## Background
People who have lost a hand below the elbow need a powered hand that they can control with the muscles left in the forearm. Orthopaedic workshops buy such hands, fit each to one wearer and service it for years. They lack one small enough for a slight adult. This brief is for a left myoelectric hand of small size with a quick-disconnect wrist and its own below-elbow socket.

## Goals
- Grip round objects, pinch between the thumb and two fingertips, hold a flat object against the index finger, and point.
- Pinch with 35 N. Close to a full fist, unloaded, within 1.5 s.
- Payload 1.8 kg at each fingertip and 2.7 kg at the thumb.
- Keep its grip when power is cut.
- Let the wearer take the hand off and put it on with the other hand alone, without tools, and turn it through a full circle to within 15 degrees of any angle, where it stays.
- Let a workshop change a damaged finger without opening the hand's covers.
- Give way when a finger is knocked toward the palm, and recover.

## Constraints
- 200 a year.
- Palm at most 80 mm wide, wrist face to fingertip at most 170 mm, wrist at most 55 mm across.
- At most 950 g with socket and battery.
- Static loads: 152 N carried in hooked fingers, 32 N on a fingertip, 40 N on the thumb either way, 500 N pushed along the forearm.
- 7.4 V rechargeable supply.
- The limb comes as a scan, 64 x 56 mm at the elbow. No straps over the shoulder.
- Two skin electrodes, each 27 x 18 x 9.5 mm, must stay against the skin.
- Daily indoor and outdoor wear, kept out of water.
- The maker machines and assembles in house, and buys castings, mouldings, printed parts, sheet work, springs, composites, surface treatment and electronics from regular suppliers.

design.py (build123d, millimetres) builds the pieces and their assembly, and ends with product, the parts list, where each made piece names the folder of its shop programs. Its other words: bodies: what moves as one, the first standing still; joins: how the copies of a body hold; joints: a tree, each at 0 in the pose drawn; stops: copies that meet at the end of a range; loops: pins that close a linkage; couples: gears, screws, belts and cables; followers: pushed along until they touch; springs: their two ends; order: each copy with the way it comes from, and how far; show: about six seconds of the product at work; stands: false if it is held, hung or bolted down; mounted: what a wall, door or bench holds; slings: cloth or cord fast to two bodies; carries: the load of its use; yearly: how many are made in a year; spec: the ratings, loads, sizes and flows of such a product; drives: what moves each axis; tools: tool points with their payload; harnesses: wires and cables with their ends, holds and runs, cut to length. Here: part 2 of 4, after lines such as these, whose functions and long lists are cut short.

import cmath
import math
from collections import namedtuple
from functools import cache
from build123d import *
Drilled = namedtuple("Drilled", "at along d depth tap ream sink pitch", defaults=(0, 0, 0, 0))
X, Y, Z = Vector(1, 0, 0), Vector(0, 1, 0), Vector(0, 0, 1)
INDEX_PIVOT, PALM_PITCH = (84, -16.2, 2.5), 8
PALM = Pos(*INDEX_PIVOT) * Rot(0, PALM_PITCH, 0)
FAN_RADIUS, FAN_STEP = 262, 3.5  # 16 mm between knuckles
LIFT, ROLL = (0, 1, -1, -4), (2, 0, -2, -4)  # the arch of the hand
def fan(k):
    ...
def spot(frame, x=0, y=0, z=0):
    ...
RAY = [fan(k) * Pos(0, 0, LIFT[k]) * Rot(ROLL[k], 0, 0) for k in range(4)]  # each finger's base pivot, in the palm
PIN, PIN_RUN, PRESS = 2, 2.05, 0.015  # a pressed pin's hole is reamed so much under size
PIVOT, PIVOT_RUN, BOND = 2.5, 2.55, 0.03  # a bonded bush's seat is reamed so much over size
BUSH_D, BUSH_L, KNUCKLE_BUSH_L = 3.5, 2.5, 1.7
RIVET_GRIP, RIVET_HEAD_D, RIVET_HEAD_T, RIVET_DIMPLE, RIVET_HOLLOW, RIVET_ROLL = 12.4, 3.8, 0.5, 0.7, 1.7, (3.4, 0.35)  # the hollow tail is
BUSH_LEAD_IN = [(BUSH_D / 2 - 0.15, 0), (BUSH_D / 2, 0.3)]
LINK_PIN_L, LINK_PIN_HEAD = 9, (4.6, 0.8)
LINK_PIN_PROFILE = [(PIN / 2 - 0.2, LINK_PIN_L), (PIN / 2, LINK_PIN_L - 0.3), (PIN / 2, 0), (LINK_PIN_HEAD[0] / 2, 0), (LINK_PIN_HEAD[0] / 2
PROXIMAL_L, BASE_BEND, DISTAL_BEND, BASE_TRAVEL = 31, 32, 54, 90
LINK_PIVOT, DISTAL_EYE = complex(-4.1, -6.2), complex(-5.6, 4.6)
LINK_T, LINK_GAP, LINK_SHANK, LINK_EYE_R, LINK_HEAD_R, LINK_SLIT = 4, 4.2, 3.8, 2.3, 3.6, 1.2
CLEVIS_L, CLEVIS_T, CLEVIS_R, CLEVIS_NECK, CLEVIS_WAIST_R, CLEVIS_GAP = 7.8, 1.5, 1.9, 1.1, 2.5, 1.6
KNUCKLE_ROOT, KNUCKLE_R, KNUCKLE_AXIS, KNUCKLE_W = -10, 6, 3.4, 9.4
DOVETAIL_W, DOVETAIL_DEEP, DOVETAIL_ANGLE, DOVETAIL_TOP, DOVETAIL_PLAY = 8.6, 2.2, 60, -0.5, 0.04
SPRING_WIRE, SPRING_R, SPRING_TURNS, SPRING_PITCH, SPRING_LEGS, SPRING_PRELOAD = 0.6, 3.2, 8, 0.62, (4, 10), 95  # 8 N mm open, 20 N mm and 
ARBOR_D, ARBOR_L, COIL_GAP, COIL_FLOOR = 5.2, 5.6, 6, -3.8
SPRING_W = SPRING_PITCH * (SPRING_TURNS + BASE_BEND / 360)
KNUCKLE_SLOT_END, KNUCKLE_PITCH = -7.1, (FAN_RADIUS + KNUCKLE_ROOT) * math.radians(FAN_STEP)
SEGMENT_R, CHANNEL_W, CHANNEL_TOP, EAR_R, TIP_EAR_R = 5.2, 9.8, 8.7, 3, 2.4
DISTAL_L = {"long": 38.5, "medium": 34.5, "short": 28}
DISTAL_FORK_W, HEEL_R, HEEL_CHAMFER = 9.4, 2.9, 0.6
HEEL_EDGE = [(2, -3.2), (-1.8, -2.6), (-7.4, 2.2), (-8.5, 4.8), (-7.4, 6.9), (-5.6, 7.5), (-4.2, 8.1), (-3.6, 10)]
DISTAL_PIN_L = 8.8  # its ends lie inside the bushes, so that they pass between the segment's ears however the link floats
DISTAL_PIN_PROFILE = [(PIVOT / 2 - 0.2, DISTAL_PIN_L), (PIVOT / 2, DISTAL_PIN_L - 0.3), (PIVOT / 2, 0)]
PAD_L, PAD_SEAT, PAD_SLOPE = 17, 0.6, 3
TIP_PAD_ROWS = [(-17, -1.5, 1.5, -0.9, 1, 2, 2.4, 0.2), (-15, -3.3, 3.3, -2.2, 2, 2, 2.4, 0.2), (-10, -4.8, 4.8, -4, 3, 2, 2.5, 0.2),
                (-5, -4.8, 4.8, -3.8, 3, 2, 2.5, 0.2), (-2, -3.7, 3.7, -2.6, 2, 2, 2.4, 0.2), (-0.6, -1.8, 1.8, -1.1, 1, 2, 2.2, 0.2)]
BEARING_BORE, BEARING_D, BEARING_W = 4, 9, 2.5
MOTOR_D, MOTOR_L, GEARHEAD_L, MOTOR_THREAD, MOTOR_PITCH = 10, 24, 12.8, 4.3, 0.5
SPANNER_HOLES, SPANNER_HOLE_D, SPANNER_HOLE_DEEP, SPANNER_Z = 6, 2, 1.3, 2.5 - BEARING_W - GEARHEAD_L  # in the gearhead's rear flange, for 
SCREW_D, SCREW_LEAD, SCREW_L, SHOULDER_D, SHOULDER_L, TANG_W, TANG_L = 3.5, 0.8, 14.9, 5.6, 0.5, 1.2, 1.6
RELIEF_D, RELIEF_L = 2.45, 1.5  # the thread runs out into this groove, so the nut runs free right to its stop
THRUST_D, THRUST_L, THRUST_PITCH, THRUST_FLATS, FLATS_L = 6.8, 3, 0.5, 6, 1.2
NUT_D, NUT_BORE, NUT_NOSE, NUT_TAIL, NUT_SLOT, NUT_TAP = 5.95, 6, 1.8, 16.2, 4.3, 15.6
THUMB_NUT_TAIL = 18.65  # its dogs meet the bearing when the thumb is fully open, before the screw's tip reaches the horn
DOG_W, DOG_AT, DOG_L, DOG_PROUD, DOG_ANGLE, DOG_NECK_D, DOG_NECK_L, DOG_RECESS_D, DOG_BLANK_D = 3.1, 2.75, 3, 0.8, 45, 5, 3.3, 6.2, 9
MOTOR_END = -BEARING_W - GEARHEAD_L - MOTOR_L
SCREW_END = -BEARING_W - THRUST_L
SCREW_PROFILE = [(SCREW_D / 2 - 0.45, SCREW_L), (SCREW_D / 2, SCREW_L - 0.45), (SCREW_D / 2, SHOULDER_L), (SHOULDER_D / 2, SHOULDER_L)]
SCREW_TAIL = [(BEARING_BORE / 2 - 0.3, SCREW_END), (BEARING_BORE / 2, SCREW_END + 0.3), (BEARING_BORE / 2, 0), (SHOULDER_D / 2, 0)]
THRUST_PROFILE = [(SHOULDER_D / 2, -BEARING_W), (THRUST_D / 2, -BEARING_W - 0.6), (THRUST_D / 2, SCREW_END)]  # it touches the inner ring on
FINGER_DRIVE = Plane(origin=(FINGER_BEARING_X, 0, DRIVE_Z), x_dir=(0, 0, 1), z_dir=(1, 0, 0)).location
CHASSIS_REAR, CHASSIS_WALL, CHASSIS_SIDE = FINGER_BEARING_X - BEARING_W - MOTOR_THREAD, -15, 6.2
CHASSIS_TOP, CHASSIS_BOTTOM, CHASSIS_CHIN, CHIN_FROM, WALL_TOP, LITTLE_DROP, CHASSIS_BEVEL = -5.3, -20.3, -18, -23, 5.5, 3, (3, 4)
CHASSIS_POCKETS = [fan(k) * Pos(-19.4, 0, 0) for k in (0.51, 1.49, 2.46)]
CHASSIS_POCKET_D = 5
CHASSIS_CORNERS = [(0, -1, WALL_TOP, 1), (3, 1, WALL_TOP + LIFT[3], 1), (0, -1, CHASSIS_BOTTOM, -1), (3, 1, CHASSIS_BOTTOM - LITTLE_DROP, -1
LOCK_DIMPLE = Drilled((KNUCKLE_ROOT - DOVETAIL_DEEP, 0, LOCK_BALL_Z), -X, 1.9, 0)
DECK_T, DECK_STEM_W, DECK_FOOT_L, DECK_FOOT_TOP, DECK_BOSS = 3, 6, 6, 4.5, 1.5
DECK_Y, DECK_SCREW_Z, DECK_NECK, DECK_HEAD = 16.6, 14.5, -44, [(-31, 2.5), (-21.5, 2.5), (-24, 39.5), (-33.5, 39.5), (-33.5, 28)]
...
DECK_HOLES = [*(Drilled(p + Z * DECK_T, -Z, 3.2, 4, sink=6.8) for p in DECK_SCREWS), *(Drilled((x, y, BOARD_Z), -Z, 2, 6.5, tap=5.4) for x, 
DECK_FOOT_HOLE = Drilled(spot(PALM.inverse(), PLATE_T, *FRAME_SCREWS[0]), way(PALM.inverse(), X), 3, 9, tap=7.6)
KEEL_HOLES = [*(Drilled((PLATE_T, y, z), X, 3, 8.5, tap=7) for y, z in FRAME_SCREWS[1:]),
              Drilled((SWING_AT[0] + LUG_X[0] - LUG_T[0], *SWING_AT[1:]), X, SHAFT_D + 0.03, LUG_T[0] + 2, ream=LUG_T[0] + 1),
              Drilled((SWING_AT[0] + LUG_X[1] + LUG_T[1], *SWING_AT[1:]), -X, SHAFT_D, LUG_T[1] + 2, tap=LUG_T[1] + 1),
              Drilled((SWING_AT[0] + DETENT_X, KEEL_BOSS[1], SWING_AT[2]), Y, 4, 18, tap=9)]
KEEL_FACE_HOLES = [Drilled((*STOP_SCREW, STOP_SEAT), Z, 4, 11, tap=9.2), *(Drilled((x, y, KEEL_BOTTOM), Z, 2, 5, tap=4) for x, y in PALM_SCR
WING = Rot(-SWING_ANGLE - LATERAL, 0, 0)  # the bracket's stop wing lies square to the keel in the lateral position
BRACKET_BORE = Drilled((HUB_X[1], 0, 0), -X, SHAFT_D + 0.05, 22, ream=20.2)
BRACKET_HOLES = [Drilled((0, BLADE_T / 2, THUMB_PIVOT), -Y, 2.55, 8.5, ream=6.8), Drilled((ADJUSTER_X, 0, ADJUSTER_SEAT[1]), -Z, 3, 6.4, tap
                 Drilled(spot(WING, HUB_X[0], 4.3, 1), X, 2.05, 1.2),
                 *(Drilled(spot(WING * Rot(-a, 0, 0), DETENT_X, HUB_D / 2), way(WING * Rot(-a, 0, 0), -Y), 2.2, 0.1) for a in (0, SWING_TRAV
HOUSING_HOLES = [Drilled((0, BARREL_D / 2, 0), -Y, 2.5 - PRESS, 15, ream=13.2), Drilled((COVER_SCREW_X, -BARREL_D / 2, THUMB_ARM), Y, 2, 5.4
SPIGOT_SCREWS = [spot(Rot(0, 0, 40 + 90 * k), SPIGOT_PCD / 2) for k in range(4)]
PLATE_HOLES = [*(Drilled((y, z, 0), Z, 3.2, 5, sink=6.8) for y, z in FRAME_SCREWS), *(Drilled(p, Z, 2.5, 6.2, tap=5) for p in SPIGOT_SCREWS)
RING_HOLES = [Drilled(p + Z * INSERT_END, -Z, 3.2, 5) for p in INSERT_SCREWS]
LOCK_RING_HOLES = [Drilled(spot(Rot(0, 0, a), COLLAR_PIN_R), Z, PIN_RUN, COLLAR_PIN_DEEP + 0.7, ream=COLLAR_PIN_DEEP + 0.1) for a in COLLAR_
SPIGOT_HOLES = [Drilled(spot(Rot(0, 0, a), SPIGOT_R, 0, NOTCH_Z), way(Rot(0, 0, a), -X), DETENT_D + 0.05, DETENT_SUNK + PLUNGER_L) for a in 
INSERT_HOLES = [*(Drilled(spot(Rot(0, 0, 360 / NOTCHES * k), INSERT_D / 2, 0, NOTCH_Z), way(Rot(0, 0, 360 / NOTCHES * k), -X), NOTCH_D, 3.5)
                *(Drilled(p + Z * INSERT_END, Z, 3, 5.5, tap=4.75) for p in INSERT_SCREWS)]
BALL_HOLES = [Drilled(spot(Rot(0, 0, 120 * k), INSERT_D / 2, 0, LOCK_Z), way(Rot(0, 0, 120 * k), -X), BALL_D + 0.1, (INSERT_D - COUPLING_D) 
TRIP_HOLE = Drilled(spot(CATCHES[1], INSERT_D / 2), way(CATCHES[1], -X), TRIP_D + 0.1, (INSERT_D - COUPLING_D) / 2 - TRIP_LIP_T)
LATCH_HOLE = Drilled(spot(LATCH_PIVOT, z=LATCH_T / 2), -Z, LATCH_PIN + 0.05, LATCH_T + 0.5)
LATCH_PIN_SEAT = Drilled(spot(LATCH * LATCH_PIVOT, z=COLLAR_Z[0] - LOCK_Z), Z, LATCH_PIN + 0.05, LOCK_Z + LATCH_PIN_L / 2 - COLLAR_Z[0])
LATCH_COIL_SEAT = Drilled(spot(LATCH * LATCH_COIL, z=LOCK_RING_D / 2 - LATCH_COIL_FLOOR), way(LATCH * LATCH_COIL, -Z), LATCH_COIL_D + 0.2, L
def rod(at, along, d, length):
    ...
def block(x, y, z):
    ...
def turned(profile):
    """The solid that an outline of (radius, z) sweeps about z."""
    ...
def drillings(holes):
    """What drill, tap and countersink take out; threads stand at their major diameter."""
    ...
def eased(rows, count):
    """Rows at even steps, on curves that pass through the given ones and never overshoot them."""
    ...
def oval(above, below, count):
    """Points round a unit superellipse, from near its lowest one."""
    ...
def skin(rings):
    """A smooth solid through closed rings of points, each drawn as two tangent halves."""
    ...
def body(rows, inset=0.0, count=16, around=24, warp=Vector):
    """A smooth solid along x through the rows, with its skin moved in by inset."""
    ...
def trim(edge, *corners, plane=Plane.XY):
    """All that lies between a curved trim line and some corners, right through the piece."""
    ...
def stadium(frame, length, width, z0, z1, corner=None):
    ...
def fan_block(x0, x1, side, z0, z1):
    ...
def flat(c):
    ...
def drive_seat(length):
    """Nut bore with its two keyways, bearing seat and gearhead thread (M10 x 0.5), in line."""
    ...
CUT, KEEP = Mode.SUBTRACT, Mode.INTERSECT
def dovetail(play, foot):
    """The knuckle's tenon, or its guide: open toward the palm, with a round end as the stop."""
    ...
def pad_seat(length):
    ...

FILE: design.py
def distal(length):
    rows = [(-10, -5.4, 5.4, -3.6, 8.3, 3, 5, 3), (-2, -5.6, 5.6, -3.6, 8.6, 2.8, 5, 3), (4, -5.5, 5.5, -2.9, 8.7, 2.7, 4, 3.2), (0.42 * length, -4.7, 4.7, -0.6, 8.2, 2.5, 2.5, 3.6),
            (length - 9, -5.1, 5.1, -2, 6.1, 2.5, 2.6, 1.9), (length - 4, -4.9, 4.9, -2, 4.6, 2.5, 2.5, 1.3), (length - 1.2, -3.5, 3.5, -1.2, 3.3, 2.3, 2.3, 1.1),
            (length, -1.5, 1.5, 0, 2.1, 2, 2, 1.1)]
    with BuildPart() as part:
        add(body(rows, count=22))
        add(pad_seat(length) * block((-PAD_L - 0.2, 2), (-8, 8), (-8, 0)), mode=CUT)
        with BuildSketch(Plane.XZ):  # the heel is rounded about both pins
            with BuildLine():
                Spline(*HEEL_EDGE)
                Polyline(HEEL_EDGE[-1], (-12, 10), (-12, -6), (2, -6), HEEL_EDGE[0])
            make_face()
        extrude(amount=8, both=True, mode=CUT)
        for side in (-1, 1):  # the heel's corners are chamfered, to pass under the segment's arch
            with BuildSketch(Plane((DISTAL_EYE.real, 0, DISTAL_EYE.imag), x_dir=(-1, 0, -1), z_dir=(1, 0, -1))):
                r, y = HEEL_R - HEEL_CHAMFER, DISTAL_FORK_W / 2
                Polygon(*[(r - 0.2, side * (y + 0.2)), (r + 1.6, side * (y - 1.6)), (r + 1.6, side * (y + 0.2))][::side], align=None)
            revolve(axis=Axis((DISTAL_EYE.real, 0, DISTAL_EYE.imag), Y), revolution_arc=125, mode=CUT)
        for plane in (Plane.XZ.offset(DISTAL_FORK_W / 2), Plane.XZ.offset(-DISTAL_FORK_W / 2 - 3)):  # room for the segment's ears
            with BuildSketch(plane):
                Circle(TIP_EAR_R + 0.6)
                Polygon((2.2, 2), (-4.4, 8.4), (-12, 8.4), (-12, -6), (3.6, -6), (2.9, 0), align=None)
            extrude(amount=3, mode=CUT)
        with BuildSketch(Plane.XZ):  # slot for the link
            with Locations(flat(DISTAL_EYE)):
                Circle(LINK_HEAD_R + 0.4)
            Polygon((-3, 10), (-12, 10), (-12, -6), (3, -6), (2.6, 1.6), (-2.6, 5), align=None)
        extrude(amount=LINK_GAP / 2 + 0.1, both=True, mode=CUT)
        add(drillings(DISTAL_HOLES), mode=CUT)
    return part.part


def make_long_distal():
    return distal(DISTAL_L["long"])


def make_medium_distal():
    return distal(DISTAL_L["medium"])


def make_short_distal():
    return distal(DISTAL_L["short"])


def make_fingertip_pad():
    with BuildPart() as part:
        add(body(TIP_PAD_ROWS, count=12, around=16))
        split(bisect_by=Plane.XY, keep=Keep.BOTTOM)
    return part.part


def make_return_spring():
    """Torsion spring round the base pivot."""
    with BuildPart() as part:
        with BuildSketch():
            with Locations((SPRING_R, 0)):
                RectangleRounded(SPRING_WIRE - 0.04, SPRING_W + SPRING_WIRE - 0.1, 0.15)
        revolve(axis=Axis.Y)
        add(rod((0.1, -SPRING_W / 2, SPRING_R), -X, SPRING_WIRE, SPRING_LEGS[0] + 0.1))
        add(Rot(0, BASE_BEND, 0) * rod((-0.1, SPRING_W / 2, SPRING_R), X, SPRING_WIRE, SPRING_LEGS[1] + 0.1))
    return part.part


def make_spring_arbor():
    return tube(PIVOT + 0.25, ARBOR_D, ARBOR_L)


def bush(length):
    return turned([(PIVOT_RUN / 2, 0), *BUSH_LEAD_IN, (BUSH_D / 2, length), (PIVOT_RUN / 2, length)])


def make_pivot_bush():
    return bush(BUSH_L)


def make_knuckle_bush():
    return bush(KNUCKLE_BUSH_L)


def rivet(tail):
    """z runs from under the head, which has a centre dimple, toward the hollow tail."""
    r, hollow, head = PIVOT / 2, RIVET_HOLLOW / 2, RIVET_HEAD_D / 2
    return turned([(0, RIVET_DIMPLE - RIVET_HEAD_T), (RIVET_DIMPLE, -RIVET_HEAD_T), (head, -RIVET_HEAD_T), (head, 0), (r, 0), *tail, (hollow, tail[-1][1]), (hollow, RIVET_GRIP - 0.1), (0, RIVET_GRIP - 0.1 - 0.6 * hollow)])


def make_pivot_rivet():
    d, high = RIVET_ROLL
    return rivet([(PIVOT / 2, RIVET_GRIP), (d / 2, RIVET_GRIP), (d / 2, RIVET_GRIP + high)])


def make_link_pin():
    """Pressed into the knuckle up to its head, which has a dimple like the rivets'."""
    high = LINK_PIN_HEAD[1]
    return turned([(0, LINK_PIN_L), *LINK_PIN_PROFILE, (RIVET_DIMPLE, -high), (0, RIVET_DIMPLE - high)])


def make_distal_pin():
    """Pressed into the link's head; it turns in two bushes of the distal segment."""
    return turned([(0, DISTAL_PIN_L), *DISTAL_PIN_PROFILE, (0, 0)])


# ---- Drives
def make_clevis_link():
    """Its waist is the drive's overload fuse: 1.65 mm2 of bronze, which part at 920 N."""
    with BuildPart() as part:
        with BuildSketch():
            with Locations((CLEVIS_L / 2, 0)):
                SlotCenterToCenter(CLEVIS_L, 2 * CLEVIS_R)
            with Locations(*[(CLEVIS_L / 2, side * (CLEVIS_NECK / 2 + CLEVIS_WAIST_R)) for side in (-1, 1)]):
                Circle(CLEVIS_WAIST_R, mode=CUT)
        extrude(amount=CLEVIS_T)
        add(drillings(CLEVIS_HOLES), mode=CUT)
    return part.part


def make_lead_screw():
    with BuildPart() as part:
        add(turned([(0, SCREW_L), *SCREW_PROFILE, *SCREW_TAIL[::-1], (0, SCREW_END)]))
        add(Pos(0, 0, SHOULDER_L) * tube(RELIEF_D, SHOULDER_D, RELIEF_L), mode=CUT)
        add(block((-4, 4), (-TANG_W / 2, TANG_W / 2), (SCREW_END - 1, SCREW_END + TANG_L)), mode=CUT)  # takes the gearhead's tang
    return part.part


def make_thrust_ring():
    """Clamps the bearing against the screw's shoulder, and hoops its slotted tail."""
    with BuildPart() as part:
        add(turned([(BEARING_BORE / 2, -BEARING_W), *THRUST_PROFILE, (BEARING_BORE / 2, SCREW_END)]))
        add([block((-4, 4), y, (SCREW_END, SCREW_END + FLATS_L)) for y in ((THRUST_FLATS / 2, 4), (-4, -THRUST_FLATS / 2))], mode=CUT)
    return part.part


def nut_profile(tail):
    dog_front = DOG_L - DOG_PROUD - tail
    return [(NUT_D / 2 - 0.2, NUT_NOSE), (NUT_D / 2, NUT_NOSE - 0.2), (NUT_D / 2, dog_front), (DOG_BLANK_D / 2, dog_front)]


def nut_thread(tail):
    return Drilled((0, 0, -tail), Z, SCREW_D, tail + NUT_NOSE + 0.5, tap=NUT_TAP, pitch=SCREW_LEAD)


def forked_nut(gap, deep, tail):
    dog_end = -tail - DOG_PROUD
    with BuildPart() as part:
        add(turned([(0, NUT_NOSE), *nut_profile(tail), (DOG_BLANK_D / 2, dog_end), (0, dog_end)]))
        with BuildSketch(Plane.XY.offset(dog_end)) as dogs:
            Circle(DOG_BLANK_D)
            Circle(DOG_NECK_D / 2, mode=CUT)
            SlotCenterToCenter(2 * DOG_AT, DOG_W, rotation=DOG_ANGLE, mode=CUT)
            fillet(dogs.vertices().filter_by(lambda v: math.hypot(v.X, v.Y) < DOG_NECK_D / 2 + 0.01 and abs(v.Y) > 0.01), 1.05)
        extrude(amount=DOG_NECK_L, mode=CUT)
        add(rod((0, 0, dog_end), Z, DOG_RECESS_D, DOG_PROUD), mode=CUT)  # clears the screw's shoulder and the bearing's inner ring
        add(drillings([nut_thread(tail), *NUT_HOLES]), mode=CUT)
        add(block((-4, 4), (-gap / 2, gap / 2), (-deep, 4)), mode=CUT)
    return part.part


def make_spindle_nut():
    return forked_nut(CLEVIS_GAP, NUT_SLOT, NUT_TAIL)


def make_thumb_nut():
    return forked_nut(HORN_GAP, HORN_SLOT, THUMB_NUT_TAIL)


def make_gearmotor():
    """Its leads leave the middle of its rear face, so it may come tight at any angle."""
    r, nose, joint = MOTOR_D / 2, -BEARING_W, -BEARING_W - GEARHEAD_L
    with BuildPart() as part:
        add(turned([(3.7, nose), (r - 0.3, nose), (r - 0.3, nose - 0.8), (r, nose - 0.8), (r, joint + 0.2), (r - 0.2, joint), (r, joint - 0.2), (r, MOTOR_END + 1), (r - 1, MOTOR_END),
                    (0, MOTOR_END), (0, SCREW_END - 5.2), (1.52, SCREW_END - 5.2), (1.52, SCREW_END - 0.4), (3.7, SCREW_END - 0.4)]))
        with PolarLocations(r - SPANNER_HOLE_DEEP, SPANNER_HOLES):
            add(rod((0, 0, SPANNER_Z), X, SPANNER_HOLE_D, r), mode=CUT)
    return part.part


def make_gearmotor_shaft():
    with BuildPart() as part:
        add(rod((0, 0, SCREW_END - 5.15), Z, 3, 5 + TANG_L))
        add([block((-2, 2), y, (SCREW_END - 0.15, 0)) for y in ((TANG_W / 2 - 0.02, 2), (-2, 0.02 - TANG_W / 2))], mode=CUT)
    return part.part


def tube(bore, d, length):
    return turned([(bore / 2, 0), (d / 2, 0), (d / 2, length), (bore / 2, length)])


# ---- Frame
LITTLE_SIDE = fan(2.5) * block((-60, 0), (-2.6, 30), (-40, 40))


def chassis_bevels(gap=0.0):
    """The four long corners that the covers round off."""
    return [fan(k) * (Plane((0, side * CHASSIS_SIDE, z), x_dir=X, z_dir=(0, side, up)) * block((-40, 5), (-6, 6), (gap - CHASSIS_BEVEL[up < 0] / math.sqrt(2), 3))) for k, side, z, up in CHASSIS_CORNERS]


def make_chassis():
    with BuildPart() as part:
        add(fan_block(CHASSIS_REAR, KNUCKLE_ROOT, CHASSIS_SIDE, CHASSIS_BOTTOM - LITTLE_DROP, WALL_TOP))
        add(fan_block(-60, CHASSIS_WALL, 12, CHASSIS_TOP, 20), mode=CUT)  # the deck's seat, behind the knuckle wall
        add(LITTLE_SIDE & block((-60, 0), (0, 70), (WALL_TOP + LIFT[3], 20)), mode=CUT)
        add((block((-60, 0), (-20, 70), (-30, CHASSIS_BOTTOM)) + fan_block(CHIN_FROM, 0, 12, -30, CHASSIS_CHIN)) - LITTLE_SIDE, mode=CUT)
        add(fan_block(CHIN_FROM, 0, 12, -30, CHASSIS_CHIN - LITTLE_DROP), mode=CUT)
        add(chassis_bevels(), mode=CUT)
        with BuildSketch(*[Plane(p).offset(-30) for p in CHASSIS_POCKETS]):
            Circle(CHASSIS_POCKET_D / 2)
        extrude(amount=30, mode=CUT)
        for ray in RAY:
            add(ray * FINGER_DRIVE * drive_seat(25), mode=CUT)
            add(ray * dovetail(0, -30), mode=CUT)
            add([ray * d for d in drillings([LOCK_DIMPLE])], mode=CUT)
        add(drillings(CHASSIS_HOLES), mode=CUT)
    return part.part


def make_board_deck():
    """Ties the chassis to the wrist plate over the motors, and carries the board."""
    top, half = CHASSIS_TOP + DECK_T, DECK_STEM_W / 2
    rear = spot(PALM.inverse(), PLATE_T, 0, DECK_SCREW_Z).X
    with BuildPart() as part:
        with BuildSketch(Plane.XY.offset(CHASSIS_TOP)) as plan:
            Polygon(*DECK_HEAD, (DECK_NECK, DECK_Y + half), (rear - 3, DECK_Y + half), (rear - 3, DECK_Y - half), (DECK_NECK, DECK_Y - half), align=None)
            fillet(plan.vertices().filter_by(lambda v: v.X > rear), 3.2)
        extrude(amount=DECK_T)
        add(block((rear - 3, rear + DECK_FOOT_L), (DECK_Y - half, DECK_Y + half), (top, DECK_FOOT_TOP)))
        add([rod((x, y, top), Z, 4.6, DECK_BOSS) for x, y in BOARD_SCREWS])
        add(PALM.inverse() * block((-10, PLATE_T), (-20, 20), (0, 30)), mode=CUT)
        add(drillings([*DECK_HOLES, DECK_FOOT_HOLE]), mode=CUT)
    return part.part

def make_keel():
    """Ties the chassis to the wrist plate under the motors, and carries the thumb between two lugs."""
    a, b = (SWING_AT[0] + x for x in LUG_X)
    (y0, y1), rear, front = KEEL_Y, a - LUG_T[0], b + LUG_T[1]
    with BuildPart() as part:
        with BuildSketch(Plane.XY.offset(KEEL_BOTTOM)) as plan:
            Polygon((PLATE_T, y1), (PLATE_T, y0), (rear, y0), (rear, LUG_END), (a, LUG_END), (a, y0), (KEEL_BOSS[0], y0), KEEL_BOSS, (b, KEEL_BOSS[1]), (b, LUG_END), (front, LUG_END),
                    (front, KEEL_FLANK), (KEEL_END, KEEL_FLANK), (KEEL_END, y1 + 1.2), (48, y1 + 1.2), (44, y1), align=None)
            fillet(plan.vertices().filter_by(lambda v: v.X > KEEL_END - 1), 4)
            fillet(plan.vertices().filter_by(lambda v: PLATE_T + 1 < v.X < 45 and (abs(v.Y - y0) < 0.01 or abs(v.Y - KEEL_FLANK) < 0.01)), 1.6)
        extrude(amount=14)
        add(PALM * block((-100, 0), (-20, 40), (CHASSIS_BOTTOM, 0)), mode=CUT)
        add(block((a - 1, a + STOP_W), (y0 - 2, y1 + 2), (KEEL_BOTTOM - 1, STOP_SEAT)), mode=CUT)  # guides the swing stop
        for p in KEEL_SCREWS:
            add([PALM * rod(p + Z, -Z, 3.2, 10), PALM * rod(p - Z * KEEL_SCREW_SEAT, -Z, 6, 8)], mode=CUT)
        add(drillings(KEEL_HOLES + KEEL_FACE_HOLES), mode=CUT)
    return part.part


def make_swing_stop():
    """Slid along its slot, it sets whether the thumb meets one finger or two."""
    tip = STOP_TIP - STOP_SCREW[1]
    with BuildPart() as part:
        with BuildSketch() as plan:
            Polygon((-STOP_W / 2, 5.5), (-STOP_W / 2, -5.2), (-2.9, -7.2), (-2.9, tip), (2, tip), (2, -7.2), (STOP_W / 2, -4.7), (STOP_W / 2, 5.5), align=None)
            fillet(plan.vertices(), 0.8)
            SlotCenterToCenter(2, 4.3, rotation=90, mode=CUT)
        extrude(amount=STOP_T)
    return part.part


def make_main_board():
    (x0, x1), (y0, y1), (wx, wy) = BOARD_X, BOARD_Y, BOARD_WING
    with BuildPart() as part:
        with BuildSketch() as plan:
            Polygon((x0, wy), (wx, wy), (wx, y0), (x1, y0), (x1 - 1, y1), (x0, y1), align=None)
            fillet(plan.vertices(), 1)
            with Locations(*BOARD_SCREWS):
                Circle(1.1, mode=CUT)
        extrude(amount=BOARD_T)
    return part.part


# ---- Thumb
def make_thumb_bracket():
    half, (rear, front) = BLADE_T / 2, HORN_BEVELS
    with BuildPart() as part:
        add(rod((HUB_X[0], 0, 0), X, HUB_D, HUB_X[1] - HUB_X[0]))
        add(block((HUB_X[0], BLADE_END), (-half, half), (0, THUMB_PIVOT)))  # blade
        add(block((-2.8, BLADE_END), (-half, half), (THUMB_PIVOT, BLADE_TOP)))
        add(block((ADJUSTER_SEAT[0], HUB_X[1]), (-half, half), (ADJUSTER_SEAT[1], BLADE_TOP)), mode=CUT)
        with BuildSketch(Plane.XZ):  # the horn that the nut pushes and pulls at
            Polygon((HORN_REAR, THUMB_PIVOT), (HORN_FRONT, THUMB_PIVOT), (HORN_FRONT, HORN_TOP - front), (HORN_FRONT - front, HORN_TOP), (HORN_REAR + rear, HORN_TOP),
                    (HORN_REAR, HORN_TOP - rear), align=None)
            with Locations((EYE_X, EYE_Z)):
                RectangleRounded(SLIDER_W + 0.05, SLIDER_D + EYE_SLOT, 0.8, mode=CUT)
        extrude(amount=HORN_T / 2, both=True)
        add(WING * block((HUB_X[0], WING_END), (0, WING_R), (STOP_SEAT - SWING_AT[2], 3)))  # stops it when lateral
        add(block((HUB_X[0], WING_END), (-HUB_D / 2, 0), (0, THUMB_PIVOT)))  # stops it when opposed
        add(drillings([BRACKET_BORE, *BRACKET_HOLES]), mode=CUT)
    return part.part


def make_thumb_slider():
    """Carries the nut's pin on two flats in the horn's slot."""
    with BuildPart() as part:
        with BuildSketch():
            Circle(SLIDER_D / 2)
            Rectangle(SLIDER_W, SLIDER_D + 1, mode=KEEP)
            Circle(PIN_RUN / 2, mode=CUT)
        extrude(amount=HORN_T)
    return part.part


def make_swing_shaft():
    d, high = SHAFT_HEAD
    with BuildPart() as part:
        add(turned([*shank(SHAFT_D, SHAFT_L), (SHAFT_D / 2, 0), (d / 2, 0), (d / 2, high), (0, high)]))
        add(block((-d, d), (-SHAFT_SLOT / 2, SHAFT_SLOT / 2), (high - SHAFT_SLOT, high)), mode=CUT)
    return part.part


def make_friction_washer():
    return tube(SHAFT_D + 0.3, HUB_D, WASHER_T)


def make_thumb_housing():
    r = BARREL_D / 2
    with BuildPart() as part:
        with BuildSketch(Plane.YZ.offset(YOKE_X[0])):
            with BuildLine():
                Polyline((-r, THUMB_ARM), (-r, YOKE_X[0]), (r, YOKE_X[0]), (r, THUMB_ARM))
                ThreePointArc((r, THUMB_ARM), (0, THUMB_ARM + r), (-r, THUMB_ARM))
            make_face()
            with Locations((0, YOKE_ROOF - 6)):
                RectangleRounded(YOKE_GAP, 12, 1.05, mode=CUT)
        extrude(amount=YOKE_X[1] - YOKE_X[0])
        add(rod((YOKE_X[1], 0, THUMB_ARM), X, BARREL_D, BARREL_END - YOKE_X[1]))
        add([THUMB_DRIVE * drive_seat(30), THUMB_DRIVE * rod((0, 0, -BEARING_W - MOTOR_THREAD), -Z, BARREL_BORE, MOTOR_L)], mode=CUT)
        with BuildSketch(Plane.YZ.offset(YOKE_X[0])):  # passes the horn
            with Locations((0, SLIT_TOP / 2)):
                RectangleRounded(SLIT_W, SLIT_TOP, 1.05)
        extrude(amount=SLIT_END - YOKE_X[0], mode=CUT)
        add(block((-5, PIN_NOTCH[1]), (-r - 1, r + 1), (THUMB_ARM - PIN_NOTCH[0] / 2, THUMB_ARM + PIN_NOTCH[0] / 2)), mode=CUT)  # passes the nut's pin
        add(block((WINDOW_X - WINDOW_W / 2, WINDOW_X + WINDOW_W / 2), (-r - 1, WINDOW_FLOOR), (THUMB_ARM - r, THUMB_ARM + r)), mode=CUT)  # passes the spanner
        add(drillings(HOUSING_HOLES), mode=CUT)
    return part.part


@cache
def thumb_form():
    return body(THUMB_ROWS, count=26)


@cache
def thumb_core():
    """The thumb under its rubber."""
    return body([(12, *THUMB_ROWS[0][1:]), *THUMB_ROWS[1:-1]], THUMB_PAD_T, count=21)


def thumb_pad_zone():
    return trim(THUMB_PAD_EDGE, (80, 17), (80, 0), plane=Plane.XZ)


def thumb_tread():
    """Grooves across the tip, and a ribbed oval along the inner face."""
    with BuildPart() as part:
        with BuildSketch():
            with Locations((42.5, 0)):
                for width in TREAD_OVALS:
                    SlotCenterToCenter(TREAD_L, width)
                    SlotCenterToCenter(TREAD_L, width - 2 * TREAD_GROOVE, mode=CUT)
        extrude(amount=6)
        add(rod((25, 0, 18.1), X, 30, 35), mode=CUT)
        for x, half, floor in THUMB_GROOVES:
            with BuildSketch(Plane.YZ.offset(x)):
                Rectangle(20, 7, align=(Align.CENTER, Align.MIN))
                with Locations((0, floor)):
                    RectangleRounded(2 * half, 14, 5.5, align=(Align.CENTER, Align.MIN), mode=CUT)
            extrude(amount=1.1)
    return part.part


def cuff_groove(play, deep=CUFF_GROOVE):
    """The slanted ring round the thumb in which the gaiter's bead sits."""
    hx, hz, cx, cz = GAITER_RINGS[-2][:4]
    cuff = THUMB.inverse() * SWING * Plane(((hx + cx) / 2, 0, (hz + cz) / 2), x_dir=Y, z_dir=(hz - cz, 0, cx - hx)).location
    return cuff * block((-14, 14), (-14, 14), (-CUFF_BEAD_W - play, play)) - body([(12, *THUMB_ROWS[0][1:]), *THUMB_ROWS[1:4]], deep, count=8)


def make_thumb_cover():
    end = THUMB_BEARING_X - MOTOR_END
    with BuildPart() as part:
        add(thumb_form())
        add(thumb_pad_zone() - thumb_core(), mode=CUT)
        add(cuff_groove(0.1), mode=CUT)
        add(Plane((0, 0, THUMB_ARM), z_dir=X) * turned([(0, 10), (BARREL_D / 2 + 0.1, 10), (BARREL_D / 2 + 0.1, BARREL_END + 0.1), (5.4, BARREL_END + 0.1), (5.4, end + 0.6),
                                                        (3.4, end + 4.4), (0, end + 4.4)]), mode=CUT)
        for x, reach in ((10, 9.4), (31, 9.1), (40, 8.5), (BARREL_END + 2, 8.4), (end + 1, 7.3), (end + 4, 5.6)):
            with BuildSketch(Plane((x, 0, THUMB_ARM), x_dir=(0, THUMB_LEAD[0], THUMB_LEAD[1] - THUMB_ARM), z_dir=X)):
                with Locations((reach - 3, 0)):
                    SlotOverall(6, 3.4)
        loft(ruled=True, mode=CUT)
        add(drillings([Drilled((COVER_SCREW_X, THUMB_SCREW_Y - 0.3, THUMB_ARM), Y, 2.2, 4, sink=5.1)]), mode=CUT)
    return part.part


def make_thumb_pad():
    with BuildPart() as part:
        add(thumb_form())
        add(thumb_pad_zone() - thumb_core(), mode=KEEP)
        add(thumb_tread(), mode=CUT)
    return part.part


@cache
def gaiter_form(inset=-GAITER_T / 2):
    rings = []
    for hx, hz, cx, cz, half, fold, y, n in eased(GAITER_RINGS, 44):
        middle, along = Vector((hx + cx) / 2, y, (hz + cz) / 2), Vector(cx - hx, 0, cz - hz) / 2
        rings.append([middle + along * c + Y * s * (half + fold * min(max(1 - 1.3 * c, 0), 1) ** 2) for c, s in oval(n, n, 24)])
    onward = [[Z] * 24, *([q - p for p, q in zip(a, b)] for a, b in zip(rings, rings[2:])), [along.cross(Y)] * 24]
    return skin([[p - (ring[i - 23] - ring[i - 1]).cross(ahead[i]).normalized() * inset for i, p in enumerate(ring)] for ring, ahead in zip(rings, onward)])


def gaiter_span():
    """From inside the palm to the slanted cuff."""
    hx, hz, cx, cz = GAITER_RINGS[-2][:4]
    with BuildPart() as part:
        with BuildSketch(Plane.XZ):
            Polygon((-24, -7.5), (1.5 * cx - hx / 2, -7.5), (1.5 * cx - hx / 2, 1.5 * cz - hz / 2), (1.5 * hx - cx / 2, 1.5 * hz - cz / 2), (-24, 1.5 * hz - cz / 2), align=None)
        extrude(amount=24, both=True)
    return part.part


def gaiter_hollow():
    return gaiter_form(GAITER_T / 2) - SWING.inverse() * THUMB * cuff_groove(0.05, CUFF_GROOVE + CUFF_STRETCH)


def make_gaiter():
    """Soft rubber, 40 Shore A. Its foot is bonded to the palm; its cuff's bead is lifted out of its groove to set the thumb."""
    with BuildPart() as part:
        add(gaiter_form())
        add(gaiter_span(), mode=KEEP)
        add(gaiter_hollow(), mode=CUT)
        add(SWING.inverse() * palm_form(), mode=CUT)
        add(heel_boss(), mode=CUT)
    return part.part


# ---- Covers of the hand
def palm_warp(x, y, z):
    """Toward the knuckles the sections lean with the fingers and dip between them; ahead of the thumb the palm is hollowed."""
    lean = min(max((x - 22) / 40, 0), 1)
    lean = lean * lean * (3 - 2 * lean)
    k = (y - INDEX_PIVOT[1]) / KNUCKLE_PITCH
    dip = VALLEY * min(max((x - 55) / 16, 0), 1) ** 2 * math.sin(math.pi * k) ** 2 if z > 0 and 0 < k < 3 else 0
    hollow = THUMB_HOLLOW * math.exp(-((x - 53) / 10) ** 2 - ((y + 24) ** 2 + (z + 17) ** 2) / 70)
    shift = z * math.tan(math.radians(PALM_PITCH)) - (y - 7) * math.tan(math.radians(1.5 * FAN_STEP)) - 1.5
    return Vector(x + lean * shift, y + hollow, z + hollow - dip - lean * ARCH * (y - 7))


@cache
def palm_form(inset=0.0):
    rows = [(PALM_ROWS[0][0] - inset / 4, *PALM_ROWS[0][1:]), *PALM_ROWS[1:-1], (PALM_ROWS[-1][0] + inset / 4, *PALM_ROWS[-1][1:])]
    return body(rows, inset, count=24, around=56, warp=palm_warp)


def heel_boss(inset=0.0):
    with BuildPart() as part:
        with BuildSketch(Plane((HEEL_BOSS_X[0] + inset, 0, 0), x_dir=-Z, z_dir=X)):
            Circle(HEEL_BOSS_D / 2 - inset)
        extrude(amount=HEEL_BOSS_X[1] - HEEL_BOSS_X[0])
        fillet(part.edges().sort_by(Axis.X)[0], 2 - inset)
    return part.part


def behind_band(gap):
    return PALM * rod((-FAN_RADIUS, 0, -50), Z, 2 * (FAN_RADIUS + BAND_FROM - gap), 100).rotate(Axis((-FAN_RADIUS, 0, 0), Z), 180)


def back_side(gap):
    return PALM * block((-100, 0), (-25, 65), (SEAM_Z + gap, 50))


def make_back_shell():
    with BuildPart() as room:
        add(palm_form(COVER_T))
        add(stadium(KEY * Pos(1.5, 0, 0), KEY_L + 7, KEY_W + 5.4, -SWITCH_T - 1.1, 8), mode=CUT)
        add([PALM * rod((x, y, SEAM_Z - 2), Z, 5, 30) for x, y in SHELL_SCREWS], mode=CUT)
    with BuildPart() as part:
        add(palm_form())
        add((back_side(SEAM / 2) & behind_band(SEAM / 2)) - block((-10, COVER_FROM), (-40, 40), (-40, 40)), mode=KEEP)
        add(room.part, mode=CUT)
        for z, ahead, wider in ((0, 0, 0.15), (1.2, 0, 0.15), (5, 8, 2.6)):  # the key's recess, bevelled further toward the knuckles
            with BuildSketch(Plane(KEY).offset(z)):
                with Locations((ahead / 2, 0)):
                    SlotOverall(KEY_L + 2 * wider + ahead, KEY_W + 2 * wider)
        loft(ruled=True, mode=CUT)
        add(trim(KEY_BEAK, plane=Plane(KEY)) - palm_form(KEY_SUNK), mode=CUT)
        add([KEY * rod((0, 0, 1), -Z, SWITCH_D + 0.4, 1 + SWITCH_T), KEY * rod((SWITCH_LEAD, 0, 1), -Z, 5, 5)], mode=CUT)
        add([PALM * rod((x, y, SEAM_Z), Z, 1.7, 6.5) for x, y in SHELL_SCREWS], mode=CUT)
    return part.part


def chassis_room():
    """What the covers leave free at the knuckles: the chassis, and all ahead of it."""
    side, gap = CHASSIS_SIDE + SEAM, SEAM + 0.1
    three = fan_block(BAND_FROM - 1, 0, side, CHASSIS_CHIN - gap, WALL_TOP + gap) - Pos(0, gap, 0) * LITTLE_SIDE
    little = fan_block(BAND_FROM - 1, 0, side, CHASSIS_CHIN - LITTLE_DROP - gap, WALL_TOP + LIFT[3] + gap) & Pos(0, -gap, 0) * LITTLE_SIDE
    return PALM * ((three + little).cut(*chassis_bevels(gap)) + fan_block(KNUCKLE_ROOT - 0.1, 20, 30, -50, 50))


def front_wall():
    return PALM * fan_block(KNUCKLE_ROOT - 0.1 - COVER_T, 20, 30, -50, 50)


def finger_way(wall=0.0):
    """The recess in the palm cover's lip that the knuckles' tenons pass, so that a finger comes off with the covers on."""
    return PALM * fan_block(KNUCKLE_ROOT - DOVETAIL_DEEP - FINGER_WAY_PLAY - wall, 0, KNUCKLE_W / 2 + wall, -50, 50)


def knuckle_lobes():
    """Four swellings that run down to the knuckles' own size, with a valley between each two."""
    with BuildPart() as part:
        for x, r in LOBES:
            line, wide = [], r + 1.4
            for k, lift in enumerate(LIFT):
                y, z = (k - 1.5) * KNUCKLE_PITCH, KNUCKLE_AXIS + lift
                line += [(y - 3.6, z + r - 1.1), (y, z + r), (y + 3.6, z + r - 1.1)]
                line += [(y + KNUCKLE_PITCH / 2, VALLEY_FLOORS[k] + r - KNUCKLE_R)] if k < 3 else []
            flanks = [[(side * (1.5 * KNUCKLE_PITCH + c * wide), KNUCKLE_AXIS + lift + s * r) for c, s in ((0.8, 0.5), (1, -0.3))] for side, lift in ((-1, LIFT[0]), (1, LIFT[3]))]
            line = [*flanks[0][::-1], *line, *flanks[1]]
            with BuildSketch(Plane(fan(1.5) * Plane.YZ.offset(x).location)):
                with BuildLine():
                    Spline(*line, tangents=((0, 1), (0, -1)))
                    Polyline(line[-1], (line[-1][0], SEAM_Z - 2), (line[0][0], SEAM_Z - 2), line[0])
                make_face()
        loft()
    return PALM * part.part


def make_knuckle_band():
    with BuildPart() as part:
        add(palm_form())
        add(back_side(SEAM / 2) - behind_band(-SEAM / 2) - chassis_room(), mode=KEEP)
        add(knuckle_lobes(), mode=KEEP)
        add(PALM * fan_block(BAND_FROM - 3, CHASSIS_WALL, 0.5, CHASSIS_TOP, 3.4), mode=CUT)  # clears the board's front edge
    return part.part


def make_palm_cover():
    with BuildPart() as room:
        add([palm_form(COVER_T), SWING * heel_boss(COVER_T)])
        add(front_wall(), mode=CUT)
        add(finger_way(COVER_T), mode=CUT)
        add([PALM * rod((x, y, SEAM_Z + 2), -Z, 6.1, 20) for x, y in SHELL_SCREWS], mode=CUT)
        add([rod((x, y, KEEL_BOTTOM), -Z, 7, 8) for x, y in PALM_SCREWS], mode=CUT)
    with BuildPart() as part:
        add([palm_form(), SWING * heel_boss()])
        add(block((COVER_FROM, 90), (-40, 50), (-40, 10)) - back_side(-SEAM / 2) - chassis_room(), mode=KEEP)
        add(room.part, mode=CUT)
        add(finger_way(), mode=CUT)
        add(stadium(SWING * Pos(1.2, -1.2, 0), 30.6, 25.6, -8, 12, 8), mode=CUT)  # the thumb's window
        add(PALM * RAY[3] * FINGER_DRIVE * rod((0, 0, MOTOR_END + 0.4), Z, MOTOR_D + 0.5, 8), mode=CUT)  # clears the little finger's motor
        add(rod((*STOP_SCREW, KEEL_BOTTOM), -Z, 3.8, 8), mode=CUT)  # passes the stop screw's key, beside the gaiter and not under it
        for x, y in SHELL_SCREWS:
            add(PALM * rod((x, y, SEAM_Z + SEAM / 2), -Z, 4.2, 1))  # bears on the back shell's boss
            add([PALM * rod((x, y, SEAM_Z + 1), -Z, 2.4, 20), PALM * rod((x, y, SEAM_Z - 1.6), -Z, 4.4, 20)], mode=CUT)
        for x, y in PALM_SCREWS:
            add([rod((x, y, KEEL_BOTTOM + 1), -Z, 2.3, 10), rod((x, y, KEEL_BOTTOM - 1), -Z, 4.4, 10)], mode=CUT)
    return part.part


def make_programme_key():
    with BuildPart() as part:
        with BuildSketch():
            SlotOverall(KEY_L, KEY_W)
        extrude(amount=6)
        add(KEY.inverse() * palm_form(KEY_SUNK), mode=KEEP)
        for z, rim in KEY_DISH:
            with BuildSketch(Plane.XY.offset(z)):
                SlotOverall(KEY_L - 2 * rim, KEY_W - 2 * rim)
        loft(ruled=True, mode=CUT)
    return part.part


# ---- Wrist
def make_wrist_plate():
    with BuildPart() as part:
        add(turned([(PILOT_D / 2, PLATE_T), *PLATE_PROFILE, (PILOT_D / 2 + 0.4, 0), (PILOT_D / 2, 0.4)]))
        add(drillings(PLATE_HOLES), mode=CUT)
    return part.part


def make_wrist_spigot():
    with BuildPart() as part:
        with BuildSketch(Plane.XZ):
            Polygon((0, 3), *SPIGOT_PROFILE, *SPIGOT_NOSE[::-1], (0, -SPIGOT_L), align=None)
            with Locations((RACE_R, LOCK_Z)):
                Circle(BALL_D / 2, mode=CUT)  # race of the lock balls
            with Locations((SEAL_ROOT / 2 + 1, SEAL_Z)):
                Rectangle(2, SEAL_W, mode=CUT)
        revolve(axis=Axis.Z)
        for p in SPIGOT_SCREWS:
            add([rod(p + Z * SPIGOT_SEAT, -Z, 5, SPIGOT_SEAT - JOURNAL_END), rod(p + Z, -Z, 2.7, 20)], mode=CUT)
        add(drillings([JACK_THREAD, *SPIGOT_HOLES]), mode=CUT)
    return part.part


def make_coupling_insert():
    with BuildPart() as part:
        add(turned([*INSERT_PROFILE, *INSERT_BORE, *INSERT_WELL, (PLUG_D / 2, WELL_FLOOR), (PLUG_D / 2, INSERT_END)]))
        add(rod((0, 0, INSERT_FLOOR), Z, KEEPER_RECESS_D, KEEPER_STOP - INSERT_FLOOR), mode=CUT)  # the keeper's rim runs here
        for h, lip in (*((h, LIP_D) for h in BALL_HOLES), (TRIP_HOLE, TRIP_LIP_D)):
            add([rod(h.at - h.along, h.along, h.d, h.depth + 1), rod(h.at, h.along, lip, BALL_D)], mode=CUT)
        for catch, floor in zip(CATCHES, CATCH_FLOORS):
            add(stadium(catch * Rot(0, 90, 0), CATCH_L, CATCH_W, floor, INSERT_D), mode=CUT)
        add(drillings(INSERT_HOLES), mode=CUT)
    return part.part


def make_ball_keeper():
    """Follows the spigot out and holds the balls up, and so the collar open; the spigot pushes it back, and the collar snaps shut. Its slit skirt springs into the insert."""
    width, deep = KEEPER_SLIT
    with BuildPart() as part:
        add(turned([*KEEPER_PROFILE, *KEEPER_BORE, (KEEPER_BORE[-1][0], 0)]))
        with BuildSketch(Plane.XY.offset(-KEEPER_L)):
            with PolarLocations(KEEPER_R, KEEPER_SLITS):
                Rectangle(4, width)
        extrude(amount=deep, mode=CUT)
    return part.part


def make_keeper_spring():
    return tube(KEEPER_COIL_D - 2 * KEEPER_WIRE, KEEPER_COIL_D, KEEPER_FITTED)


def make_latch_spring():
    return tube(LATCH_COIL_D - 2 * LATCH_WIRE, LATCH_COIL_D, LATCH_FITTED)

def make_collar_spring():
    """A straight spring, laid into its arc."""
    with BuildPart() as part:
        with BuildSketch(Plane.XZ):
            with Locations((COLLAR_PIN_R, 0)):
                Circle(ARC_D / 2)
                Circle(ARC_D / 2 - ARC_WIRE, mode=CUT)
        revolve(axis=Axis.Z, revolution_arc=ARC_TO - ARC_FROM)
    return part.part


def make_lock_ring():
    """Keeps the three balls in the spigot's race; a twist brings its pockets behind them."""
    with BuildPart() as part:
        with BuildSketch():
            Circle(LOCK_RING_D / 2)
            Circle(LOCK_RING_BORE / 2, mode=CUT)
        extrude(amount=LOCK_RING_L)
        with Locations(*RELEASE_POCKETS):
            Hole(RELEASE_R, RELEASE_L)
        add(drillings(LOCK_RING_HOLES), mode=CUT)
        latch, (angle, offset, r) = Pos(0, 0, -COLLAR_Z[0]) * LATCH, TRIP_RELIEF
        with BuildSketch(Plane(latch).offset(-LATCH_ROOM / 2)):
            Rectangle(LOCK_RING_D, CATCH_W, align=(Align.MIN, Align.CENTER))  # passes the latch's nose
            with PolarLocations(offset, 1, angle):
                Circle(r)
        extrude(amount=LOCK_RING_L, mode=CUT)
        add(latch * LATCH_COIL * rod((0, 0, 0), Z, LATCH_COIL_SEAT.d, LATCH_FITTED), mode=CUT)
    return part.part


def make_collar_latch():
    """Nose, pivot and button; pressed, the button's end stops on the lock ring."""
    with BuildPart() as part:
        with BuildSketch() as plan:
            SlotArc(Edge.make_circle(LATCH_R, start_angle=0, end_angle=BUTTON_ARC), LATCH_W)
            SlotArc(Edge.make_circle(BUTTON_UNDER - 3, start_angle=LATCH_ARC + 12, end_angle=90), 6, mode=CUT)
            with Locations((CATCH_FLOORS[0], 0)):
                Rectangle(LATCH_R - CATCH_FLOORS[0], LATCH_W, align=(Align.MIN, Align.CENTER))
            fillet(plan.vertices().sort_by_distance((LATCH_R - LATCH_W / 2, LATCH_W / 2))[0], 1.05)
        extrude(amount=LATCH_T / 2, both=True)
        add(drillings([LATCH_HOLE]), mode=CUT)
    return part.part


def sector(angles, radii, z):
    with BuildPart() as part:
        with BuildSketch(Plane.XZ.rotated((0, 0, angles[0]))):
            with Locations((radii[0], z[0])):
                Rectangle(radii[1] - radii[0], z[1] - z[0], align=Align.MIN)
        revolve(axis=Axis.Z, revolution_arc=angles[1] - angles[0])
    return part.part


def make_ribbed_collar():
    (z0, z1), r, bore = COLLAR_Z, COLLAR_D / 2, INSERT_D / 2 + 0.25
    row = (z1 - z0) / 3
    with BuildPart() as part:
        add(turned([(LOCK_RING_D / 2 + 0.1, z0), (r - 1, z0), (r - 1, z1), (COLLAR_NECK_D / 2, z1), (COLLAR_NECK_D / 2, -2.7), (COLLAR_NECK_D / 2 - 0.5, -2.2), (bore, -2.2),
                    (bore, z0 + LOCK_RING_L), (LOCK_RING_D / 2 + 0.1, z0 + LOCK_RING_L)]))
        for k in range(3):  # three rows of staggered ribs
            with BuildSketch(Plane.XY.offset(z0 + k * row)):
                with PolarLocations(r - 0.9, COLLAR_RIBS, start_angle=k * 180 / COLLAR_RIBS):
                    RectangleRounded(1.8, 4.4, 0.7)
            extrude(amount=row)
        with BuildSketch(Plane.XY.offset(z1)):  # three notches in the neck
            with PolarLocations(COLLAR_NECK_D / 2, 3, start_angle=COLLAR_NOTCH):
                Rectangle(3, 1.6)
        extrude(amount=2, mode=CUT)
        add(LATCH * sector(GUARD_ARC, (LATCH_R, r + 0.1), (z0 - LOCK_Z, z1 - LOCK_Z)))  # the latch lies sunk in a smooth land, its button in a dish
        add([LATCH * sector((-5.5, BUTTON_ARC + 5.5), (LOCK_RING_D / 2, r + 1), (-LATCH_ROOM / 2, LATCH_ROOM / 2)),
             LATCH * Rot(0, 0, DISH_ARC) * Pos(DISH_FLOOR + DISH_R, 0, 0) * ball(DISH_R)], mode=CUT)
        add(drillings([LATCH_PIN_SEAT]), mode=CUT)
    return part.part


def make_lamination_ring():
    with BuildPart() as part:
        add(turned([*RING_PROFILE, *RING_SEAT, (RING_BORE / 2, INSERT_END), (RING_BORE / 2, RING_END)]))
        with BuildSketch(Plane.XY.offset(RING_Z[1])):
            SlotArc(Edge.make_circle(COLLAR_PIN_R, start_angle=COLLAR_PINS[0] + 0.3, end_angle=COLLAR_PINS[0] + COLLAR_TURN - 0.3), PIN + 0.2)  # both stops
            for a in COLLAR_PINS[1:]:
                SlotArc(Edge.make_circle(COLLAR_PIN_R, start_angle=a + 1, end_angle=a + ARC_TO - 1.8), ARC_D + 0.2)  # the springs' beds
        extrude(amount=-ARC_DEEP, mode=CUT)
        add([Pos(0, 0, z) * tube(RING_SHANK_D - 1.6, RING_SHANK_D + 2, 2) for z in RING_GROOVES], mode=CUT)  # keys for the resin
        add(drillings(RING_HOLES), mode=CUT)
    return part.part


def make_coaxial_plug():
    """Four bands: supply, ground, open and close."""
    pin = [p for k in range(4) for z in [WELL_FLOOR + 2.5 + 2 * k] for p in ((2.25, z), (2.1, z), (2.1, z + 0.4), (2.25, z + 0.4))]
    return turned([(0, INSERT_END - 6), (9, INSERT_END - 6), (9, INSERT_END), (PLUG_D / 2, INSERT_END), (PLUG_D / 2, WELL_FLOOR), (2.25, WELL_FLOOR), *pin,
                   (2.25, WELL_FLOOR + 10), (1.6, WELL_FLOOR + 10.6), (0, WELL_FLOOR + 10.6)])


def make_coaxial_jack():
    z = -SPIGOT_L
    return turned([(2.7, z - 0.6), (5.2, z - 0.6), (5.2, z), (JACK_D / 2, z), (JACK_D / 2, z + JACK_L), (0, z + JACK_L), (0, z + 10), (2.27, z + 10), (2.27, z)])


# ---- Socket
@cache
def socket_form(inset=0.0):
    rows = [(SOCKET_ROWS[0][0] - inset / 4, *SOCKET_ROWS[0][1:]), *SOCKET_ROWS[1:-1], (SOCKET_ROWS[-1][0] + inset / 4, *SOCKET_ROWS[-1][1:])]
    return body(rows, inset, count=22, around=16)


def before(edge):
    return trim(edge, (RING_Z[0], edge[-1][1]), (RING_Z[0], edge[0][1]))


def elbow_screw(side):
    """On the socket's wing, z out of its surface."""
    _, y0, y1, _, half = SOCKET_ROWS[0]
    c = (ELBOW_SCREW[1] - (y0 + y1) / 2) / ((y1 - y0) / 2)
    s = side * math.sqrt(1 - c * c)
    return Plane((*ELBOW_SCREW, s * half), x_dir=X, z_dir=(0, 2 * c / (y1 - y0), s / half)).location


def cradle():
    x, y, _ = ELECTRODE_AT
    wide, narrow = ((y - w / 2, y + w / 2) for w in CRADLE_WAYS)
    with BuildPart() as part:
        add(body(LINER_ROWS, -CRADLE_GAP - CRADLE_T, count=26, around=16))
        add(block(CRADLE_X, (-50, 50), (-50, 50)), mode=KEEP)
        add([block((at, at + CRADLE_T), (-40, 50), (-40, 40)) for at in CRADLE_BULKHEADS])
        add(body(LINER_ROWS, -CRADLE_GAP, count=26, around=16), mode=CUT)
        add([block((CRADLE_X[0], x + ELECTRODE[0] / 2 + 2.5), wide, (-50, 50)), block(CRADLE_X, narrow, (-50, 50))], mode=CUT)
        half, (run, rise) = ELECTRODE[0] / 2, BACKING_RAMP
        ribs = [electrode_seat(side) * Pos(0, k * BACKING_SPAN / 2, ELECTRODE[2] + CRADLE_GAP) * Plane.XZ.location for side in (-1, 1) for k in (-1, 1)]
        with BuildSketch(*map(Plane, ribs)):  # backs the electrodes
            Polygon((-half, 0), (half, 0), (half, rise), (-half - run, rise), align=None)
        extrude(amount=CRADLE_T / 2, both=True)
    return part.part


def make_outer_socket():
    with BuildPart() as room:
        add(socket_form(SOCKET_T))
        add(cradle(), mode=CUT)
        add(block((RING_END - 2, 0), (-30, 30), (-30, 30)), mode=CUT)
        add(stadium(CHARGER, CHARGER_L + 2, CHARGER_W + 2, -4, 5, 6), mode=CUT)
        add([place * rod((0, 0, 0), -Z, 8, LID_BOSS + INSERT_L + 0.6) for place in LID_SCREWS], mode=CUT)
    with BuildPart() as part:
        add(socket_form())
        add(before(SOCKET_RIM), mode=KEEP)
        add(room.part, mode=CUT)
        add([rod((RING_END - 0.2, 0, 0), X, RING_SHANK_D + 0.2, 20), rod((RING_END - 4, 0, 0), X, RING_WINDOW, 5)], mode=CUT)
        add(stadium(HATCH, BATTERY[0] + 3, BATTERY[2] + 3, -6, 20, 2), mode=CUT)
        add([stadium(CHARGER, CHARGER_L + 0.4, CHARGER_W + 0.4, -1.5, 5, 5.2), stadium(CHARGER, CHARGER_L - 3.6, CHARGER_W - 3.6, -6.5, 5, 3.2)], mode=CUT)
        for place in LID_SCREWS:
            add([place * rod((0, 0, 0), -Z, 6.5, LID_BOSS), place * rod((0, 0, 0), -Z, 3, 8)], mode=CUT)
        for side in (-1, 1):
            add([elbow_screw(side) * rod((0, 0, 2), -Z, 4.2, 8), elbow_screw(side) * rod((0, 0, ELBOW_SEATS[0]), Z, 7, 3)], mode=CUT)
    return part.part


def outer_rim(part):
    middle = socket_form(-PANEL_GAP - PANEL_T / 2)
    return part.faces().filter_by(GeomType.EXTRUSION).edges().filter_by(lambda e: e.length > 5 and not middle.is_inside(e @ 0.5))


def panel(zone):
    with BuildPart() as part:
        add(socket_form(-PANEL_GAP - PANEL_T))
        add(zone, mode=KEEP)
        add(socket_form(-PANEL_GAP), mode=CUT)
        fillet(outer_rim(part), PANEL_EDGE_R)
    return part.part


def make_forearm_sleeve():
    return panel(before(SLEEVE_EDGE) - trim(SLEEVE_WINDOW, (-36, 40)))


def make_top_cover():
    return panel(trim(TOP_COVER_EDGE) - stadium(CHARGER, CHARGER_L + 0.6, CHARGER_W + 0.6, -8, 8, 5.3))


def make_battery_lid():
    with BuildPart() as part:
        add(socket_form(-PANEL_GAP - PANEL_T))
        add(trim(LID_EDGE, (-41, 40)), mode=KEEP)
        seat = stadium(HATCH, BATTERY[0] + 2.6, BATTERY[2] + 2.6, -4, 20, 1.8) - HATCH * block(*[(-v / 2 - 0.15, v / 2 + 0.15) for v in BATTERY[::2]], (-5, 0))
        add(socket_form(-PANEL_GAP) - (seat - stadium(HATCH, BATTERY[0] - 4, BATTERY[2] - 4, -1, 21, 2)), mode=CUT)
        fillet(outer_rim(part), PANEL_EDGE_R)
        for place in LID_SCREWS:
            add(place * rod((0, 0, -LID_BOSS), Z, 6, 1.6))
            add(place * turned([(0, 2), (2.3, 2), (2.3, 0.06), (1.1, -1.14), (1.1, -3), (0, -3)]), mode=CUT)  # countersink
    return part.part


def electrode_seat(side):
    return Plane((*ELECTRODE_AT[:2], side * ELECTRODE_AT[2]), x_dir=X, z_dir=Z * side).location


def limb_form():
    _, y0, y1, z0, z1 = LINER_ROWS[0]
    return body([*((x, y0, y1, z0 + pad, z1 - pad) for x, pad in WING_PADS), *LINER_ROWS[1:-1], (LINER_ROWS[-1][0] - LINER_T, -5, 13.5, -9, 9)], LINER_T, count=25, around=16)


def elbow_band():
    with BuildPart() as band:
        with BuildSketch():
            with Locations((BAND_REACH - BAND_SPAN / 2, 0)):
                RectangleRounded(BAND_SPAN, BAND_SPAN, BAND_R)
                RectangleRounded(BAND_SPAN - 2 * BAND_T, BAND_SPAN - 2 * BAND_T, BAND_R - BAND_T, mode=CUT)
        extrude(amount=BAND_W / 2, both=True)
        fillet(band.faces().filter_by(Axis.Z).edges(), 1.2)
        split(bisect_by=Plane.YZ)
    return ELBOW_BAND * band.part


def liner_form():
    """The inner socket, not yet hollow."""
    with BuildPart() as bead:  # the rim, rolled over the outer socket's edge
        add(socket_form(-0.6))
        add(before(LINER_RIM) - Pos(-0.3, -0.15, 0) * trim(SOCKET_RIM, (-204, 60), (0, 60), (0, -50), (-184, -50)), mode=KEEP)
        fillet(min(bead.faces().filter_by(GeomType.EXTRUSION), key=lambda f: f.bounding_box().min.X).edges(), 1.8)
    with BuildPart() as part:
        add(body(LINER_ROWS, count=26, around=16))
        add(Pos(-2, -1, 0) * before(SOCKET_RIM), mode=KEEP)
        add(bead.part)
        for side in (-1, 1):
            add(stadium(electrode_seat(side), ELECTRODE[0] + 3.4, ELECTRODE[1] + 3.4, -4, 6, 4.5))
        add(stadium(Plane(TENDON_AT, x_dir=X, z_dir=-Y).location, TENDON_L, TENDON_W, 0, 20), mode=CUT)  # relief for the biceps tendon
        for side in (-1, 1):
            add(stadium(electrode_seat(side), ELECTRODE[0] - 2 * ELECTRODE_GRIP, ELECTRODE[1] - 2 * ELECTRODE_GRIP, -6, 12, 3 - ELECTRODE_GRIP), mode=CUT)
            add([elbow_screw(side) * rod((0, 0, 0), -Z, 4.2, 8), elbow_screw(side) * rod((0, 0, ELBOW_SEATS[1]), -Z, ANCHOR_D + 0.4, 6)], mode=CUT)
    return part.part


def make_inner_socket():
    with BuildPart() as part:
        add(liner_form())
        add(limb_form(), mode=CUT)
        add(elbow_band())
    return part.part


def make_charging_panel():
    with BuildPart() as part:
        add(stadium(Location(), CHARGER_L, CHARGER_W, -1.5, 3, 5))
        add(rod((-30, 0, -26), X, 56, 60), mode=KEEP)  # its face follows the forearm
        fillet(part.faces().sort_by(Axis.Z)[-1].edges(), 0.8)
        add(stadium(Location(), CHARGER_L - 4, CHARGER_W - 4, -6, -1.5, 3))
        add(rod((BUTTON_X, 0, -2), Z, 10, 6), mode=CUT)
        add([Pos(PORT_X, 0, 0.4) * tube(5, 7, 3), rod((PORT_X, 0, -1), Z, 2.5, 5)], mode=CUT)
        add([Pos(x, 0, 0) * turned([(0, 1), (r, 1), (r + 1.8, 2.2), (0, 2.2)]) for x, r in ((BUTTON_X, 5), (PORT_X, 3.5))], mode=CUT)  # button and socket lie in dishes
        with Locations((LAMP_X, 0, 1.4)), GridLocations(*LAMP_GRID):
            add(rod((0, 0, 0), Z, LAMP_D, 2), mode=CUT)
    return part.part


def make_power_button():
    return turned([(0, -2), (4.9, -2), (4.9, 0.8), (4, 0.8), (3.6, 1.7), (0, 1.9)])


def make_battery():
    with BuildPart() as part:
        Box(BATTERY[0], BATTERY[2], BATTERY[1], align=(Align.CENTER, Align.CENTER, Align.MAX))
        fillet(part.edges().filter_by(Axis.X), 1)
    return part.part


def make_electrode():
    with BuildPart() as part:
        add(stadium(Location(), *ELECTRODE[:2], 0, ELECTRODE[2], 3))
        with GridLocations(9, 1, 3, 1):
            Box(4.5, 12, 1)  # skin contacts
    return part.part


# ---- Standard parts
def keyed(profile, key, top, deep):
    with BuildPart() as part:
        add(turned(profile))
        with BuildSketch(Plane.XY.offset(top)):
            RegularPolygon(key / 2, 6, major_radius=False)
        extrude(amount=-deep, mode=CUT)
    return part.part


def shank(d, length):
    return [(0, -length), (0.4 * d, -length), (d / 2, 0.1 * d - length)]


def cap_screw(d, length, head, high, key):
    return keyed([*shank(d, length), (d / 2, 0), (head / 2, 0), (head / 2, high - 0.2), (head / 2 - 0.2, high), (0, high)], key, high, 0.55 * high)


def dome_screw(d, length, head, high, key):
    return keyed([*shank(d, length), (d / 2, 0), (head / 2, 0), (head / 2, 0.3 * high), (0.41 * head, 0.72 * high), (0.27 * head, high), (0, high)], key, high, 0.6 * high)
